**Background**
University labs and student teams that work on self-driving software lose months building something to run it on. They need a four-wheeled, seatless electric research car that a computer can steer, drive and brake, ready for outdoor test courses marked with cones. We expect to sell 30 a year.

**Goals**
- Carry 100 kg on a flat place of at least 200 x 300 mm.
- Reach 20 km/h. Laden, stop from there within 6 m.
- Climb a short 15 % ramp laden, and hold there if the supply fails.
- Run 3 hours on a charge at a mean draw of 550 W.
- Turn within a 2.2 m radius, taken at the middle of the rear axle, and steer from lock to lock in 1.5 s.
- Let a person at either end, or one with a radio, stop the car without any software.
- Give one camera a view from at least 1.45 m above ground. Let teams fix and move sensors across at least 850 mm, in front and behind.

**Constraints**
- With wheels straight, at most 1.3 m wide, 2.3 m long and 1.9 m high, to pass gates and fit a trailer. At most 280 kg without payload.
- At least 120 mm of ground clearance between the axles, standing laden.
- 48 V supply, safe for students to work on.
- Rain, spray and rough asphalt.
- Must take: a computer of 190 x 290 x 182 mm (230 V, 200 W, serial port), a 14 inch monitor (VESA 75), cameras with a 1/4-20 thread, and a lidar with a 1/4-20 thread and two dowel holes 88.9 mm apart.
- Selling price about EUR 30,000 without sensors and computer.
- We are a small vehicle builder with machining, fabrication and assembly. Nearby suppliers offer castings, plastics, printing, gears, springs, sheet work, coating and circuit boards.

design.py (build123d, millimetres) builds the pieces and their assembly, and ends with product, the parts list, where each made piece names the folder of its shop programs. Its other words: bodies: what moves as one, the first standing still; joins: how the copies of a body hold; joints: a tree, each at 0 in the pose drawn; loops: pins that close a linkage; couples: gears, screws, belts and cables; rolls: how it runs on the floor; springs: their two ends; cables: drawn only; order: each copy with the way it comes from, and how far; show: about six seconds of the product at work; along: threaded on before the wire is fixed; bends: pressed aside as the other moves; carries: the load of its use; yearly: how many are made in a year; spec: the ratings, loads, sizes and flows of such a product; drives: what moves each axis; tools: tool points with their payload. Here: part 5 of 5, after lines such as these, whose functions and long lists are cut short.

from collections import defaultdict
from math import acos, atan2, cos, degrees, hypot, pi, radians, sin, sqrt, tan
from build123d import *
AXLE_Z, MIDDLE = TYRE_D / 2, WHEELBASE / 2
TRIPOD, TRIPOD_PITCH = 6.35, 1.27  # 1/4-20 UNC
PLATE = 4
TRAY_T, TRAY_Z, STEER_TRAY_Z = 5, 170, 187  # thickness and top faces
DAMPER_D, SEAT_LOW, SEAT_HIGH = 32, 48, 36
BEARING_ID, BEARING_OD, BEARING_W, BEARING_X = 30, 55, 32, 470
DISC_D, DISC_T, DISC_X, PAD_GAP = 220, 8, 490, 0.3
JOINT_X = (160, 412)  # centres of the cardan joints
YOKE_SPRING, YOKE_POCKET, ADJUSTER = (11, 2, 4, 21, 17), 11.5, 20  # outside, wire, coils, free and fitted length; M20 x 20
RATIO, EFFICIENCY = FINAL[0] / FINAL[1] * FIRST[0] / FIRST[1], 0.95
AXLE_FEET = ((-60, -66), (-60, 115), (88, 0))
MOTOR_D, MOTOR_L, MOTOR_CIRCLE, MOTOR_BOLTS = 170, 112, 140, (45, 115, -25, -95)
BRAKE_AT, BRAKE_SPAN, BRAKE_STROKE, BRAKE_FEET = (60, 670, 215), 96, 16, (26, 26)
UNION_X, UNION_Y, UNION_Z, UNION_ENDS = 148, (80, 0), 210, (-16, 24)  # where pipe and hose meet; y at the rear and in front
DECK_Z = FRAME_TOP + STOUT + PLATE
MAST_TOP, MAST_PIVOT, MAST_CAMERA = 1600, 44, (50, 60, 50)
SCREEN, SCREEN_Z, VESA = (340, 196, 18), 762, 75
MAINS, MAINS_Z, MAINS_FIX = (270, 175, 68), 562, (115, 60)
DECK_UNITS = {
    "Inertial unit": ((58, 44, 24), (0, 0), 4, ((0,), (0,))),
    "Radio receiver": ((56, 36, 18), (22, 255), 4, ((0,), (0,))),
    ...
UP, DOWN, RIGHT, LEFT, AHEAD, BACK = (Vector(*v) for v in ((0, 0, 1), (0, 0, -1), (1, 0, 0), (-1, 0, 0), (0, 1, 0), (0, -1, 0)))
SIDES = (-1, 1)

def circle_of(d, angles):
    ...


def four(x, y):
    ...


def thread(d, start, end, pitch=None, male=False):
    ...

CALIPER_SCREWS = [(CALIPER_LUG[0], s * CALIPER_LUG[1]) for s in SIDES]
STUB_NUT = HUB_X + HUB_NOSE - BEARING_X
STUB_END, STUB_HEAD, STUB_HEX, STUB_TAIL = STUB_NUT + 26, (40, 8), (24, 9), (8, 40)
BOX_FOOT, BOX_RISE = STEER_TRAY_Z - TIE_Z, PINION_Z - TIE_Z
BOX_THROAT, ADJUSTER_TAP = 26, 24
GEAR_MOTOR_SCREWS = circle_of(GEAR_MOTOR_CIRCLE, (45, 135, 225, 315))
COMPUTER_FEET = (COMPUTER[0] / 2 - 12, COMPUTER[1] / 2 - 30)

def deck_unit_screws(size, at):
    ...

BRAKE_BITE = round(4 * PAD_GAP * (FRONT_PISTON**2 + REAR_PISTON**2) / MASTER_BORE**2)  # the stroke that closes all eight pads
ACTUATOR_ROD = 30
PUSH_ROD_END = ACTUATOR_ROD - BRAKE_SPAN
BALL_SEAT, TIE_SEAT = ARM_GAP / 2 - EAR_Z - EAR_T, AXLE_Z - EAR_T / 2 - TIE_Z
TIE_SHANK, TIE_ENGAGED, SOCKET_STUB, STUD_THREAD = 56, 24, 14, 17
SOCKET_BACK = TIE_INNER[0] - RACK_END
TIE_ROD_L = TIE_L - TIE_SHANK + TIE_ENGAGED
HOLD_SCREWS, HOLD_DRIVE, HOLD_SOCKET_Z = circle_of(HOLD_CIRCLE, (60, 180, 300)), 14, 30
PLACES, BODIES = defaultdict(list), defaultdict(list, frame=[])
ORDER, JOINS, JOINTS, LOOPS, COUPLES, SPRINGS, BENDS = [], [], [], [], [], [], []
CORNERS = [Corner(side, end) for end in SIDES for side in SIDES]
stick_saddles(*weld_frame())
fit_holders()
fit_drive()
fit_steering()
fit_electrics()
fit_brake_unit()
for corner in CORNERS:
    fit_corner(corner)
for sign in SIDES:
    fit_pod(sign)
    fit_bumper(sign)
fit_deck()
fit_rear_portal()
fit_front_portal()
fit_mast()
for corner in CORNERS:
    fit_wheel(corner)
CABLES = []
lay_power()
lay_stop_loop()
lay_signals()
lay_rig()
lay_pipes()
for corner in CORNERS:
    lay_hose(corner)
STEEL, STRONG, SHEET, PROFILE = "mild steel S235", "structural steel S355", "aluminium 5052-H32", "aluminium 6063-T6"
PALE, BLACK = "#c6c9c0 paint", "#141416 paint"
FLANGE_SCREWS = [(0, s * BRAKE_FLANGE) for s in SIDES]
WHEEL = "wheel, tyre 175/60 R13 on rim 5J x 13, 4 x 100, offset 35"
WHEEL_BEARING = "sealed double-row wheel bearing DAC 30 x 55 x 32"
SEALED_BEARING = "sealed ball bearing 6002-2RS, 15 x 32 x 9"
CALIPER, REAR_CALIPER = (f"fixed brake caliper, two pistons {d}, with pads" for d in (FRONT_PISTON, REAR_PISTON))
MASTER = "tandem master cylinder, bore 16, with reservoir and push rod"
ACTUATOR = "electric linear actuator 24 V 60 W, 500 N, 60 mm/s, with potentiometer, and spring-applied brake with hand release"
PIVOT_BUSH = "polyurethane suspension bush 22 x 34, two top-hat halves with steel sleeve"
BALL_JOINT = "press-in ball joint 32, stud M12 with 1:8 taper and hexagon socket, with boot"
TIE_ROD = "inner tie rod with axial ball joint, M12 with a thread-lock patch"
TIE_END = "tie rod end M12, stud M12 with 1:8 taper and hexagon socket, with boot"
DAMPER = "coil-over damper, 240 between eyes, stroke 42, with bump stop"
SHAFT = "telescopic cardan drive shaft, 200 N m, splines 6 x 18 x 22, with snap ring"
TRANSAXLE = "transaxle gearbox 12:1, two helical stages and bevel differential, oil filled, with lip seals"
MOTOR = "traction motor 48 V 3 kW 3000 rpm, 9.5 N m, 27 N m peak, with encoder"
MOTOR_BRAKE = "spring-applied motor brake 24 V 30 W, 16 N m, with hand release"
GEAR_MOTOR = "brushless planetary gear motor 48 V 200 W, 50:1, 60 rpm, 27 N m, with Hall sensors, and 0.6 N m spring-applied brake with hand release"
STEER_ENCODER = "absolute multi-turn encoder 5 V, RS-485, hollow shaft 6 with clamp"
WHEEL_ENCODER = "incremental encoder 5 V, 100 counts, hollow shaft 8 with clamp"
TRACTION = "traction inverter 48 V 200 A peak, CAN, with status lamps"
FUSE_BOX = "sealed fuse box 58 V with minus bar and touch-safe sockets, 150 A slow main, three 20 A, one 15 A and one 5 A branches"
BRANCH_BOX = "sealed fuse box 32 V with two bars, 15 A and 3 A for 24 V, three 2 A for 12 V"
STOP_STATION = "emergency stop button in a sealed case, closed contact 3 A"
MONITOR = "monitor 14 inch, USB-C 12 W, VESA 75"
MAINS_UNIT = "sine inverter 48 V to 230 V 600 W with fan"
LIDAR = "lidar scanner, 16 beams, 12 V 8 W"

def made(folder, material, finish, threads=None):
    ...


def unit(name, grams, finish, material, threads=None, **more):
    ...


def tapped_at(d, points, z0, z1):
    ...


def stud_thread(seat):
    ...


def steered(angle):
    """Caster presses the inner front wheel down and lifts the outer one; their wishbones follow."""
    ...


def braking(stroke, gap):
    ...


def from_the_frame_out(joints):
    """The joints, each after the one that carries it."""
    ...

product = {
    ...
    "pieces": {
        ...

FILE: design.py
        "Beam sleeve": made("crush_sleeve", STEEL, BLACK),
        "Bumper stay": made("bumper_stay", STEEL, BLACK),
        "Damper gusset": made("damper_gusset", STRONG, BLACK),
        "Damper lug": made("damper_lug", STEEL, BLACK),
        "Motor bracket": made("motor_bracket", STEEL, BLACK),
        "Brake bracket": made("brake_bracket", STEEL, BLACK),
        "Pinion cover": made("pinion_cover", STEEL, BLACK),
        "Wishbone leg": made("wishbone_leg", STRONG, BLACK),
        "Short leg": made("short_leg", STRONG, BLACK),
        "Pivot sleeve": made("pivot_sleeve", STRONG, BLACK),
        "Ball cup": made("ball_cup", STRONG, BLACK),
        "Upright web": made("upright_web", STRONG, BLACK),
        "Upright ear": made("upright_ear", STRONG, BLACK),
        "Steering arm": made("steering_arm", STRONG, BLACK),
        "Mirrored arm": made("mirrored_arm", STRONG, BLACK),
        "Bearing housing": made("bearing_housing", STRONG, "zinc steel"),
        "Hub": made("hub", "steel C45", "zinc steel"),
        "Stub bolt": made("stub_bolt", "steel C45", "zinc steel", [thread(16, (0, 0, STUB_END), (0, 0, STUB_NUT), 2, True)]),
        "Rack": made("rack", "alloy steel 42CrMo4", "blackened steel"),
        "Pinion": made("pinion", "alloy steel 42CrMo4", "blackened steel"),
        "Coil spring": made("coil_spring", "spring steel", BLACK),
        "Rack housing": made("rack_housing", "aluminium 6061-T6", "aluminium", [thread(ADJUSTER, (0, 0, BOX_FOOT), (0, 0, BOX_FOOT + ADJUSTER_TAP))]),
        "Rack bush": made("rack_bush", "phosphor bronze", "bronze"),
        "Rack yoke": made("rack_yoke", "phosphor bronze", "bronze"),
        "Yoke spring": made("yoke_spring", "spring steel", "blackened steel"),
        "Bumper": made("bumper", "HDPE", "#ecebe2 plastic"),
        "Pod cover": made("pod_cover", SHEET, "#b4b6b8 paint"),
        "Pod end": made("pod_end", SHEET, "#b4b6b8 paint"),
        "Pod rest": made("pod_rest", SHEET, "#b4b6b8 paint"),
        "Deck": made("deck", SHEET, BLACK),
        "Deck hatch": made("deck_hatch", SHEET, BLACK),
        "Console plate": made("console_plate", SHEET, BLACK),
        "Controller box": made("controller_box", SHEET, BLACK),
        "Controller lid": made("controller_lid", SHEET, BLACK),
        "Controller end": made("controller_end", SHEET, BLACK),
        "Serial end": made("serial_end", SHEET, BLACK),
        "Lid gasket": made("lid_gasket", "foam", "black foam"),
        "Tail bearer": made("tail_bearer", PROFILE, "#141416 aluminium"),
        "Deck bearer": made("deck_bearer", PROFILE, "#141416 aluminium"),
        "Rear post": made("portal_post", PROFILE, "#141416 aluminium"),
        "Rear crossbar": made("rear_crossbar", PROFILE, "#141416 aluminium"),
        "Front crossbar": made("front_crossbar", PROFILE, "#141416 aluminium"),
        "Camera post": made("camera_post", PROFILE, "#141416 aluminium"),
        "Lidar post": made("lidar_post", PROFILE, "#141416 aluminium"),
        "Side rail": made("side_rail", PROFILE, "aluminium"),
        "Front post": made("portal_post", PROFILE, "aluminium"),
        "Mast": made("mast", PROFILE, "aluminium"),
        "Lidar mount": made("lidar_mount", "PA12", "black plastic"),
        "Camera mount": made("camera_mount", "PA12", "black plastic"),
        "Mast head": made("mast_head", "PA12", "white plastic"),
        "Controller board": made("controller_board", "FR4", "green plastic"),
        "Screw M3x6": {"bought": "ISO4762 M3x6"},
        "Screw M3x10": {"bought": "ISO4762 M3x10"},
        "Screw M4x10": {"bought": "ISO4762 M4x10"},
        "Screw M4x12": {"bought": "ISO4762 M4x12"},
        "Screw M5x10": {"bought": "ISO4762 M5x10"},
        "Screw M5x12": {"bought": "ISO4762 M5x12"},
        "Screw M5x20": {"bought": "ISO4762 M5x20"},
        "Screw M5x25": {"bought": "ISO4762 M5x25"},
        "Screw M5x45, thread lock": {"bought": "ISO4762 M5x45"},
        "Screw M6x12, thread lock": {"bought": "ISO4762 M6x12"},
        "Screw M8x16, thread lock": {"bought": "ISO4762 M8x16"},
        "Screw M8x20, thread lock": {"bought": "ISO4762 M8x20"},
        "Screw M8x60": {"bought": "ISO4762 M8x60"},
        "Screw M10x25, thread lock": {"bought": "ISO4762 M10x25"},
        "Button screw M4x8, thread lock": {"bought": "ISO7380 M4x8"},
        "Button screw M4x10": {"bought": "ISO7380 M4x10"},
        "Button screw M5x10, thread lock": {"bought": "ISO7380 M5x10"},
        "Button screw M5x12, thread lock": {"bought": "ISO7380 M5x12"},
        "Button screw M6x12": {"bought": "ISO7380 M6x12"},
        "Button screw M6x16": {"bought": "ISO7380 M6x16"},
        "Button screw M8x25": {"bought": "ISO7380 M8x25"},
        "Button screw M8x45": {"bought": "ISO7380 M8x45"},
        "Button screw M8x50, thread lock": {"bought": "ISO7380 M8x50"},
        "Button screw M6x12, thread lock": {"bought": "ISO7380 M6x12"},
        "Sunk screw M4x12": {"bought": "ISO10642 M4x12"},
        "Yoke adjuster, thread lock": {"bought": "ISO4026 M20x20"},
        "Bolt M8x100": {"bought": "ISO4017 M8x100"},
        "Bolt M10x55": {"bought": "ISO4017 M10x55"},
        "Bolt M10x65": {"bought": "ISO4017 M10x65"},
        "Lock nut M8": {"bought": "ISO7040 M8"},
        "Lock nut M10": {"bought": "ISO7040 M10"},
        "Lock nut M12": {"bought": "ISO7040 M12"},
        "Jam nut M8": {"bought": "ISO4035 M8"},
        "Jam nut M12": {"bought": "ISO4035 M12"},
        "Clinch nut M4": {"bought": "CLINCH M4"},
        "Clinch nut M5": {"bought": "CLINCH M5"},
        "Clinch nut M6": {"bought": "CLINCH M6"},
        "Earth screw": {"bought": "ISO4762 M5x8"},
        "Hub nut": {"bought": "ISO7040 M16"},
        "Hub washer": {"bought": "ISO7089 M16"},
        "Board standoff": {"bought": "STANDOFF M3x10"},
        "Pinion bearing, outer ring": unit(SEALED_BEARING, 20, "steel", "steel"),
        "Pinion bearing, inner ring": unit(SEALED_BEARING, 11, "steel", "steel"),
        "Camera screw": unit("button head screw 1/4-20 x 12 mm", 4, "zinc steel", "steel", [thread(TRIPOD, (0, 0, 0), (0, 0, -12), TRIPOD_PITCH, True)]),
        "Camera screw, short": unit("button head screw 1/4-20 x 10 mm", 4, "zinc steel", "steel", [thread(TRIPOD, (0, 0, 0), (0, 0, -10), TRIPOD_PITCH, True)]),
        "Rivet nut": unit("rivet nut M8 for plastics", 7, "zinc steel", "steel", [thread(8, (0, 0, 1), (0, 0, -16))]),
        "Slot nut": unit("slot nut M6 for slot 8", 8, "zinc steel", "steel", [thread(6, (0, 0, 1.5), (0, 0, -4.8))]),
        "Panel nut M22": unit("panel nut M22 x 1", 9, "brass", "brass", [thread(22, (0, 0, 0), (0, 0, 5), 1)]),
        "Panel nut M24": unit("panel nut M24 x 1", 9, "brass", "brass", [thread(24, (0, 0, 0), (0, 0, 5), 1)]),
        "Pinion key": unit("parallel key DIN 6885 A 5 x 5 x 25", 5, "steel", "steel"),
        "Spacer sleeve": unit("flanged steel spacer sleeve 8.4 x 11 x 8", 3.7, "zinc steel", "steel"),
        "Light pipe": unit("light pipe 3 x 48 with head", 0.5, "clear", "PC"),
        "Circlip": unit("circlip DIN 472 55 x 2", 10, "blackened steel", "spring steel", flexible=True),
        "Grommet": unit("cable grommet 28 x 34 x 4", 4, "black rubber", "rubber EPDM"),
        "Loom seal": unit("slit cable seal 34, eight ways of 3 to 4 mm", 11, "black rubber", "rubber EPDM"),
        "Serial boot": unit("sealing boot for a D-sub 9 plug", 18, "black rubber", "rubber EPDM"),
        "Terminal boot": unit("insulating boot for an M6 stud and its lug", 2, "black rubber", "rubber EPDM"),
        "Lid spacer": unit("spacer 4.5 x 8 x 2", 0.2, "aluminium", "aluminium"),
        "Post key": unit("anti-twist key for slot 8", 7, "zinc steel", "steel"),
        "Tube cap": unit("ribbed plug for tube 40 x 40 x 2", 8, "black plastic", "LDPE"),
        "Profile cap": unit("end cap for profile 30 x 30", 3, "black plastic", "PA6"),
        "Bearer cap": unit("end cap for profile 40 x 40", 6, "black plastic", "PA6"),
        "Wide washer": unit("wide washer ISO 7093 M8", 6, "blackened steel", "steel"),
        "Serrated washer": unit("serrated lock washer DIN 6798 M5", 0.3, "zinc steel", "steel"),
        "Earth lug": unit("angled ring lug M5 for 2.5 mm2", 2, "copper", "copper"),
        "Lead saddle": unit("self-adhesive cable saddle 20 x 20 with tie, for 4 mm", 1.3, "black plastic", "PA6"),
        "Feed saddle": unit("self-adhesive cable saddle 20 x 20 with tie, for 6 mm", 1.3, "black plastic", "PA6"),
        "Mains lead saddle": unit("self-adhesive cable saddle 20 x 20 with tie, for 8 mm", 1.3, "black plastic", "PA6"),
        "Flat clamp": unit("self-adhesive flat cable clamp 40 wide", 2.5, "black plastic", "PA6"),
        "Cable cleat": unit("split cable cleat, seven ways of 8 and 10 mm", 32, "black plastic", "PA6"),
        "Pipe clip": unit("rubber-lined P-clip for 4.75 mm pipe", 5, "zinc steel", "steel"),
        "Brake tee": unit("brake pipe tee, three ports M10 x 1", 80, "brass", "brass"),
        "Hose union": unit("bulkhead end M10 x 1 of a brake hose", 26, "zinc steel", "steel", [thread(10, (0, 0, 0), (0, 0, UNION_ENDS[0]), 1, True)]),
        "Union nut": unit("bulkhead nut M10 x 1", 6, "zinc steel", "steel", [thread(10, (0, 0, 0), (0, 0, 5), 1)]),
        "Corner bracket": unit("cast corner bracket 40 x 80 x 80", 150, "aluminium", "aluminium"),
        "Tyre": unit(WHEEL, 6300, "#3a3837 rubber", "rubber NR"),
        "Rim": unit(WHEEL, 4700, "#b8babd paint", "steel"),
        "Wheel stud": unit("knurled wheel stud M12 x 1.5 x 42", 46, "zinc steel", "steel", [thread(12, (0, 0, 10), (0, 0, 42), 1.5, True)]),
        "Wheel nut": unit("cone-seat wheel nut M12 x 1.5", 26, "zinc steel", "steel", [thread(12, (0, 0, 0), (0, 0, 19), 1.5)]),
        "Wheel bearing, outer ring": unit(WHEEL_BEARING, 180, "steel", "steel"),
        "Wheel bearing, inner ring": unit(WHEEL_BEARING, 120, "steel", "steel"),
        "Brake disc": unit("brake disc 220 x 8, 4 x 100", 2300, "cast iron", "cast iron"),
        "Caliper": unit(CALIPER, 450, "black paint", "aluminium", tapped_at(8, CALIPER_SCREWS, 0, 12)),
        "Caliper piston": unit(CALIPER, 150, "steel", "steel"),
        "Rear caliper": unit(REAR_CALIPER, 480, "black paint", "aluminium", tapped_at(8, CALIPER_SCREWS, 0, 12)),
        "Rear caliper piston": unit(REAR_CALIPER, 100, "steel", "steel"),
        "Master cylinder": unit(MASTER, 330, "aluminium", "aluminium", tapped_at(6, FLANGE_SCREWS, 0, 10)),
        "Fluid reservoir": unit(MASTER, 160, "white plastic", "PP"),
        "Reservoir seal": unit(MASTER, 1, "black rubber", "rubber EPDM"),
        "Master piston": unit(MASTER, 90, "steel", "steel", [thread(8, (0, 0, PUSH_ROD_END - 12), (0, 0, PUSH_ROD_END + 15), male=True)]),
        "Brake actuator": unit(ACTUATOR, 1150, "black paint", "aluminium", tapped_at(6, FLANGE_SCREWS, 0, -10)),
        "Brake actuator rod": unit(ACTUATOR, 110, "stainless steel", "stainless steel", tapped_at(8, [(0, 0)], ACTUATOR_ROD, ACTUATOR_ROD - 16)),
        "Pivot bush": unit(PIVOT_BUSH, 6.3, "black plastic", "TPU"),
        "Pivot bush sleeve": unit(PIVOT_BUSH, 23, "zinc steel", "steel"),
        "Ball joint housing": unit(BALL_JOINT, 135, "blackened steel", "steel"),
        "Ball joint stud": unit(BALL_JOINT, 100, "blackened steel", "steel", [stud_thread(BALL_SEAT)]),
        "Tie rod socket": unit(TIE_ROD, 75, "blackened steel", "steel", [thread(12, (0, 0, -SOCKET_BACK), (0, 0, -SOCKET_BACK - SOCKET_STUB), male=True)]),
        "Tie rod": unit(TIE_ROD, 205, "blackened steel", "steel", [thread(12, (0, 0, TIE_ROD_L), (0, 0, TIE_ROD_L - 45), male=True)]),
        "Tie rod end": unit(TIE_END, 105, "blackened steel", "steel", [thread(12, (-TIE_SHANK, 0, 0), (TIE_ENGAGED + 8 - TIE_SHANK, 0, 0))]),
        "Tie rod stud": unit(TIE_END, 85, "blackened steel", "steel", [stud_thread(TIE_SEAT)]),
        "Bellows": unit("steering bellows 36 to 12, stroke 110", 40, "black rubber", "rubber CR"),
        "Bellows clip": unit("wrap-round band clamp 7 x 0.6", 4, "stainless steel", "stainless steel", flexible=True),
        "Neck clip": unit("wrap-round band clamp 7 x 0.6, short", 2, "stainless steel", "stainless steel", flexible=True),
        "Damper body": unit(DAMPER, 480, "black paint", "steel", [thread(DAMPER_D, (0, 0, 28), (0, 0, 80), 1.5, True)]),
        "Damper rod": unit(DAMPER, 300, "blackened steel", "steel"),
        "Bump stop": unit(DAMPER, 12, "black rubber", "rubber NR"),
        "Spring nut": unit("ring nut M32 x 1.5", 28, "#1a1a1c aluminium", "aluminium", [thread(DAMPER_D, (0, 0, -9), (0, 0, 0), 1.5)]),
        "Eye spacer": unit("damper eye reducer 14 x 10.2 x 15", 14, "zinc steel", "steel"),
        "Inner yoke": unit(SHAFT, 340, "blackened steel", "steel"),
        "Snap ring": unit(SHAFT, 0.8, "blackened steel", "spring steel", flexible=True),
        "Cardan cross": unit(SHAFT, 130, "blackened steel", "steel"),
        "Shaft sleeve": unit(SHAFT, 590, "blackened steel", "steel"),
        "Shaft slider": unit(SHAFT, 610, "blackened steel", "steel"),
        "Outer yoke": unit(SHAFT, 620, "blackened steel", "steel", [thread(16, (0, 0, BEARING_X - JOINT_X[1] + STUB_END), (0, 0, BEARING_X - JOINT_X[1] + STUB_NUT - 4), 2, True)]),
        "Transaxle case": unit(TRANSAXLE, 2400, "#26282c paint", "aluminium", tapped_at(10, AXLE_FEET, TRAY_Z - AXLE_Z, TRAY_Z - AXLE_Z + 22)),
        "Transaxle cover": unit(TRANSAXLE, 1100, "#26282c paint", "aluminium"),
        "Carrier bearing": unit(TRANSAXLE, 155, "steel", "steel"),
        "Gear bearing": unit(TRANSAXLE, 65, "steel", "steel"),
        "Differential carrier": unit(TRANSAXLE, 4300, "steel", "steel"),
        "Bevel pinion": unit(TRANSAXLE, 70, "steel", "steel"),
        "Left side gear": unit(TRANSAXLE, 380, "steel", "steel"),
        "Right side gear": unit(TRANSAXLE, 730, "steel", "steel"),
        "Countershaft": unit(TRANSAXLE, 1350, "steel", "steel"),
        "Input pinion": unit(TRANSAXLE, 245, "steel", "steel"),
        "Motor stator": unit(MOTOR, 6800, "#1c1e26 paint", "aluminium", tapped_at(8, [(z, -y) for y, z in circle_of(MOTOR_CIRCLE, MOTOR_BOLTS)], 0, 13) + tapped_at(5, HOLD_SCREWS, MOTOR_L, MOTOR_L - 13)),
        "Motor rotor": unit(MOTOR, 3400, "steel", "steel"),
        "Motor brake": unit(MOTOR_BRAKE, 2600, "#1c1e26 paint", "steel"),
        "Motor brake disc": unit(MOTOR_BRAKE, 200, "aluminium", "aluminium"),
        "Steering motor": unit(GEAR_MOTOR, 2900, "black paint", "steel", tapped_at(5, GEAR_MOTOR_SCREWS, 0, 12)),
        "Steering motor shaft": unit(GEAR_MOTOR, 70, "steel", "steel"),
        "Coupling": unit("jaw coupling 55 x 78, steel clamp hubs with keyed bores 14, 60 N m", 950, "steel", "steel"),
        "Steering encoder": unit(STEER_ENCODER, 50, "black plastic", "PA6-GF30"),
        "Steering encoder disc": unit(STEER_ENCODER, 12, "aluminium", "aluminium"),
        "Wheel encoder": unit(WHEEL_ENCODER, 55, "black plastic", "PA6-GF30"),
        "Wheel encoder disc": unit(WHEEL_ENCODER, 12, "aluminium", "aluminium"),
        "Traction inverter": unit(TRACTION, 2100, "#15181c plastic", "aluminium"),
        "Ready lamp": unit(TRACTION, 3, "#30e070 plastic", "PC"),
        "Fault lamp": unit(TRACTION, 3, "#f03848 plastic", "PC"),
        "Contactor": unit("sealed contactor 48 V 200 A with precharge resistor, coil 12 V 0.4 A", 420, "black plastic", "PA6-GF30"),
        "Stop relay": unit("sealed safety relay, coil 12 V 0.1 A, force-guided contacts 58 V 20 A, three at once and one 1.5 s later", 260, "#d8b81e plastic", "PA6-GF30"),
        "Fuse box": unit(FUSE_BOX, 620, "black plastic", "PA6-GF30"),
        "Fuse lid": unit(FUSE_BOX, 22, "black plastic", "PA6-GF30"),
        "Branch fuse box": unit(BRANCH_BOX, 180, "black plastic", "PA6-GF30"),
        "Branch fuse lid": unit(BRANCH_BOX, 12, "black plastic", "PA6-GF30"),
        "Converter 24 V": unit("DC-DC converter 48 V to 24 V 25 A", 850, "aluminium", "aluminium"),
        "Converter 12 V": unit("DC-DC converter 48 V to 12 V 10 A", 280, "aluminium", "aluminium"),
        "Steering driver": unit("servo driver 48 V 8 A, 15 A peak, CAN, with a brake output", 300, "#1a1a1c aluminium", "aluminium"),
        "Brake driver": unit("motor driver 24 V 6 A, 12 A peak, CAN, with a stop input and a brake output", 170, "#1a1a1c aluminium", "aluminium"),
        "Inertial unit": unit("inertial unit, USB 5 V", 60, "#d8641e paint", "aluminium", tapped_at(4, deck_unit_screws(DECK_UNITS["Inertial unit"][0], (0, 0)), 0, 9)),
        "Radio receiver": unit("radio receiver 2.4 GHz, 12 channels, 5 V", 25, "black plastic", "ABS", tapped_at(4, deck_unit_screws(DECK_UNITS["Radio receiver"][0], (0, 0)), 0, 9)),
        "Radio stop": unit("radio emergency stop receiver 12 V 0.2 A, contact 3 A that opens when the signal is lost", 140, "black plastic", "ABS", tapped_at(4, deck_unit_screws(DECK_UNITS["Radio stop"][0], (0, 0)), 0, 9)),
        "Buzzer": unit("warning buzzer 12 V 0.1 A", 40, "black plastic", "ABS", tapped_at(4, deck_unit_screws(DECK_UNITS["Buzzer"][0], (0, 0)), 0, 9)),
        "Satellite receiver": unit("RTK satellite receiver with radio modem, USB 5 V", 260, "black paint", "aluminium", tapped_at(4, deck_unit_screws(DECK_UNITS["Satellite receiver"][0], (0, 0)), 0, 9)),
        "Battery": unit("lithium battery 48 V 20 Ah in a steel case, with 125 A fuse, protection board and thermistor", 11500, "#22262c paint", "steel"),
        "Stop station": unit(STOP_STATION, 110, "black plastic", "PA6-GF30"),
        "Stop button": unit(STOP_STATION, 70, "#d01818 plastic", "PA6"),
        "Main switch": unit("sealed battery main switch 48 V 250 A with flying leads", 170, "black plastic", "PA6-GF30", [thread(22, (0, 0, 0), (0, 0, -14), 1, True)]),
        "Charge socket": unit("keyed charge socket 58 V 20 A with cap", 50, "black plastic", "PA6", [thread(24, (0, 0, 0), (0, 0, -14), 1, True)]),
        "Computer": unit("computer 230 V 200 W", 5600, "#1a1b1e paint", "aluminium", tapped_at(4, four(*COMPUTER_FEET), 0, 9)),
        "Screen": unit(MONITOR, 700, "black plastic", "ABS", tapped_at(4, four(VESA / 2, VESA / 2), 0, 9)),
        "Screen glass": unit(MONITOR, 250, "#1b2730 plastic", "glass"),
        "Screen bed": unit(MONITOR, 2, "black foam", "foam tape"),
        "Mains inverter": unit(MAINS_UNIT, 2700, "#9a9aa2 paint", "aluminium", tapped_at(5, four(*MAINS_FIX), 0, 11)),
        "Plus terminal": unit(MAINS_UNIT, 20, "#d8282c plastic", "PA6"),
        "Minus terminal": unit(MAINS_UNIT, 20, "black plastic", "PA6"),
        "Webcam": unit("USB camera 5 V", 140, "black plastic", "ABS", [thread(TRIPOD, (0, 0, 0), (0, 0, 8), TRIPOD_PITCH)]),
        "Lidar": unit(LIDAR, 780, "aluminium", "aluminium", [thread(TRIPOD, (0, 0, 0), (0, 0, 8), TRIPOD_PITCH)]),
        "Lidar window": unit(LIDAR, 50, "#123848 plastic", "PC"),
        "Lidar interface": unit("lidar interface box 12 V, Ethernet", 130, "#77737f plastic", "ABS"),
        "Satellite antenna": unit("satellite antenna with M8 foot", 160, "white plastic", "ASA", tapped_at(8, [(0, 0)], 0, 18)),
        "Whip antenna": unit("whip antenna with M8 foot", 25, "black plastic", "ASA", tapped_at(8, [(0, 0)], 0, 18)),
        "Mast camera": unit("USB camera 5 V in a weatherproof case", 190, "white paint", "aluminium", [thread(5, (s * MAST_CAMERA[0] / 2, 0, 0), (s * (MAST_CAMERA[0] / 2 - 9), 0, 0)) for s in SIDES]),
    },
    "bodies": BODIES,
    "joins": JOINS,
    "joints": from_the_frame_out(JOINTS),
    "loops": LOOPS,
    "couples": COUPLES,
    "springs": SPRINGS,
    "bends": BENDS,
    "rolls": {"along": AHEAD, "wheels": [[c.name + " wheel", f"Tyre-{k + 1}"] for k, c in enumerate(CORNERS)], "driven_by": "rear left wheel"},
    "drives": [
        {"joint": "drive", "by": ["Motor stator-1", "Motor rotor-1"], "rated": round(9.5 * RATIO * EFFICIENCY), "peak": round(27 * RATIO * EFFICIENCY), "speed": 3000 * 6 / RATIO, "brake": True},
        {"joint": "steering", "by": ["Steering motor-1", "Steering motor shaft-1"], "rated": 27, "peak": 27, "speed": 340, "brake": True},  # the driver limits the peak
        {"joint": "brake", "by": ["Brake actuator-1", "Brake actuator rod-1"], "rated": 500, "peak": 750, "speed": 60, "brake": True},
    ],
    "tools": [{"on": "Deck hatch-1", "at": [0, MIDDLE, DECK_Z + PLATE], "payload_kg": 100}],
    "carries": [{"on": ["Deck hatch-1"], "newtons": 1000}],
    # Supply rails
    #   48 V, 235 A peak: two batteries in parallel, each with its own 125 A fuse (16 mm2) -> fuse box -> main switch -> fuse box; the charge socket has its own 20 A fuse
    #   48 V, 150 A slow fuse, 200 A for half a minute: contactor -> traction inverter (25 mm2)
    #   48 V, 20 A fuse: stop relay -> steering driver, 15 A peak (2.5 mm2)
    #   48 V, 20 A fuse: sine inverter (red and black, 10 mm2) -> 230 V 2.6 A -> computer (white lead, earthed); a green lead (2.5 mm2) joins the inverter's case to a screw of its own in the frame
    #   24 V 25 A, for the brakes alone: converter on a 15 A fuse -> branch fuses -> brake driver, 12 A peak (15 A, 2.5 mm2), and stop relay -> motor brake, 1.3 A (3 A)
    #   12 V 10 A: converter on a 5 A fuse -> a 2 A branch fuse each for controller board, radio stop and lidar interface
    #   5 V 0.5 A and 3.3 V: regulators on the controller board; USB 5 V: the computer
    # Drivers and inputs
    #   traction motor: traction inverter, three phases of 25 mm2; its encoder: the inverter, a screened lead
    #   motor brake: held open by the stop relay; its springs close it whenever 48, 24 or 12 V fail, with 190 N m at the wheels, which holds the laden car on 20 %
    #   steering motor with its Hall sensors and brake: steering driver, limited to 27 N m, one hybrid lead; steering encoder: the board's RS-485
    #   brake actuator with its potentiometer and brake: brake driver, one hybrid lead; steel pipes in two circuits and four hoses reach the calipers
    #   wheel encoder (front left), radio receiver and buzzer: the board's headers of these names
    #   CAN: board -> traction inverter -> brake driver -> steering driver, terminated at both ends; RS-232: board -> computer
    #   stop loop: the radio stop and all three stop buttons lie in series with the stop relay's coil, which the board can open too. With no software between, the relay
    #     drops the contactor, cuts the steering, whose brake then closes, opens the brake driver's stop input, which applies the calipers, and 1.5 s later lets the motor brake close
    #   lidar: its interface, Ethernet to the computer; cameras, screen, inertial unit and satellite receiver: USB; both antennas: coaxial leads
    "cables": CABLES,
    "order": ORDER,
    "show": [
        {"move": {"drive": 120, **steered(190)}, "seconds": 1.5},
        {"move": {"drive": 240, **steered(-190)}, "seconds": 2},
        {"move": {"drive": 300, **steered(0)}, "seconds": 1},
        {"move": braking(BRAKE_BITE, PAD_GAP), "seconds": 0.3},
        {"move": braking(BRAKE_STROKE, PAD_GAP), "seconds": 0.3},
        {"move": braking(0, 0), "seconds": 0.5},
    ],
    # 220 kg for the base vehicle, and an estimated 30 kg of sensor rig and computer; the watts are the mean draw on a course
    "spec": {"size": [1160, 2020, 1670], "grams": 250000, "volts": 48, "watts": 550, "run_hours": 3, "use": "vehicle, outdoor"},
}
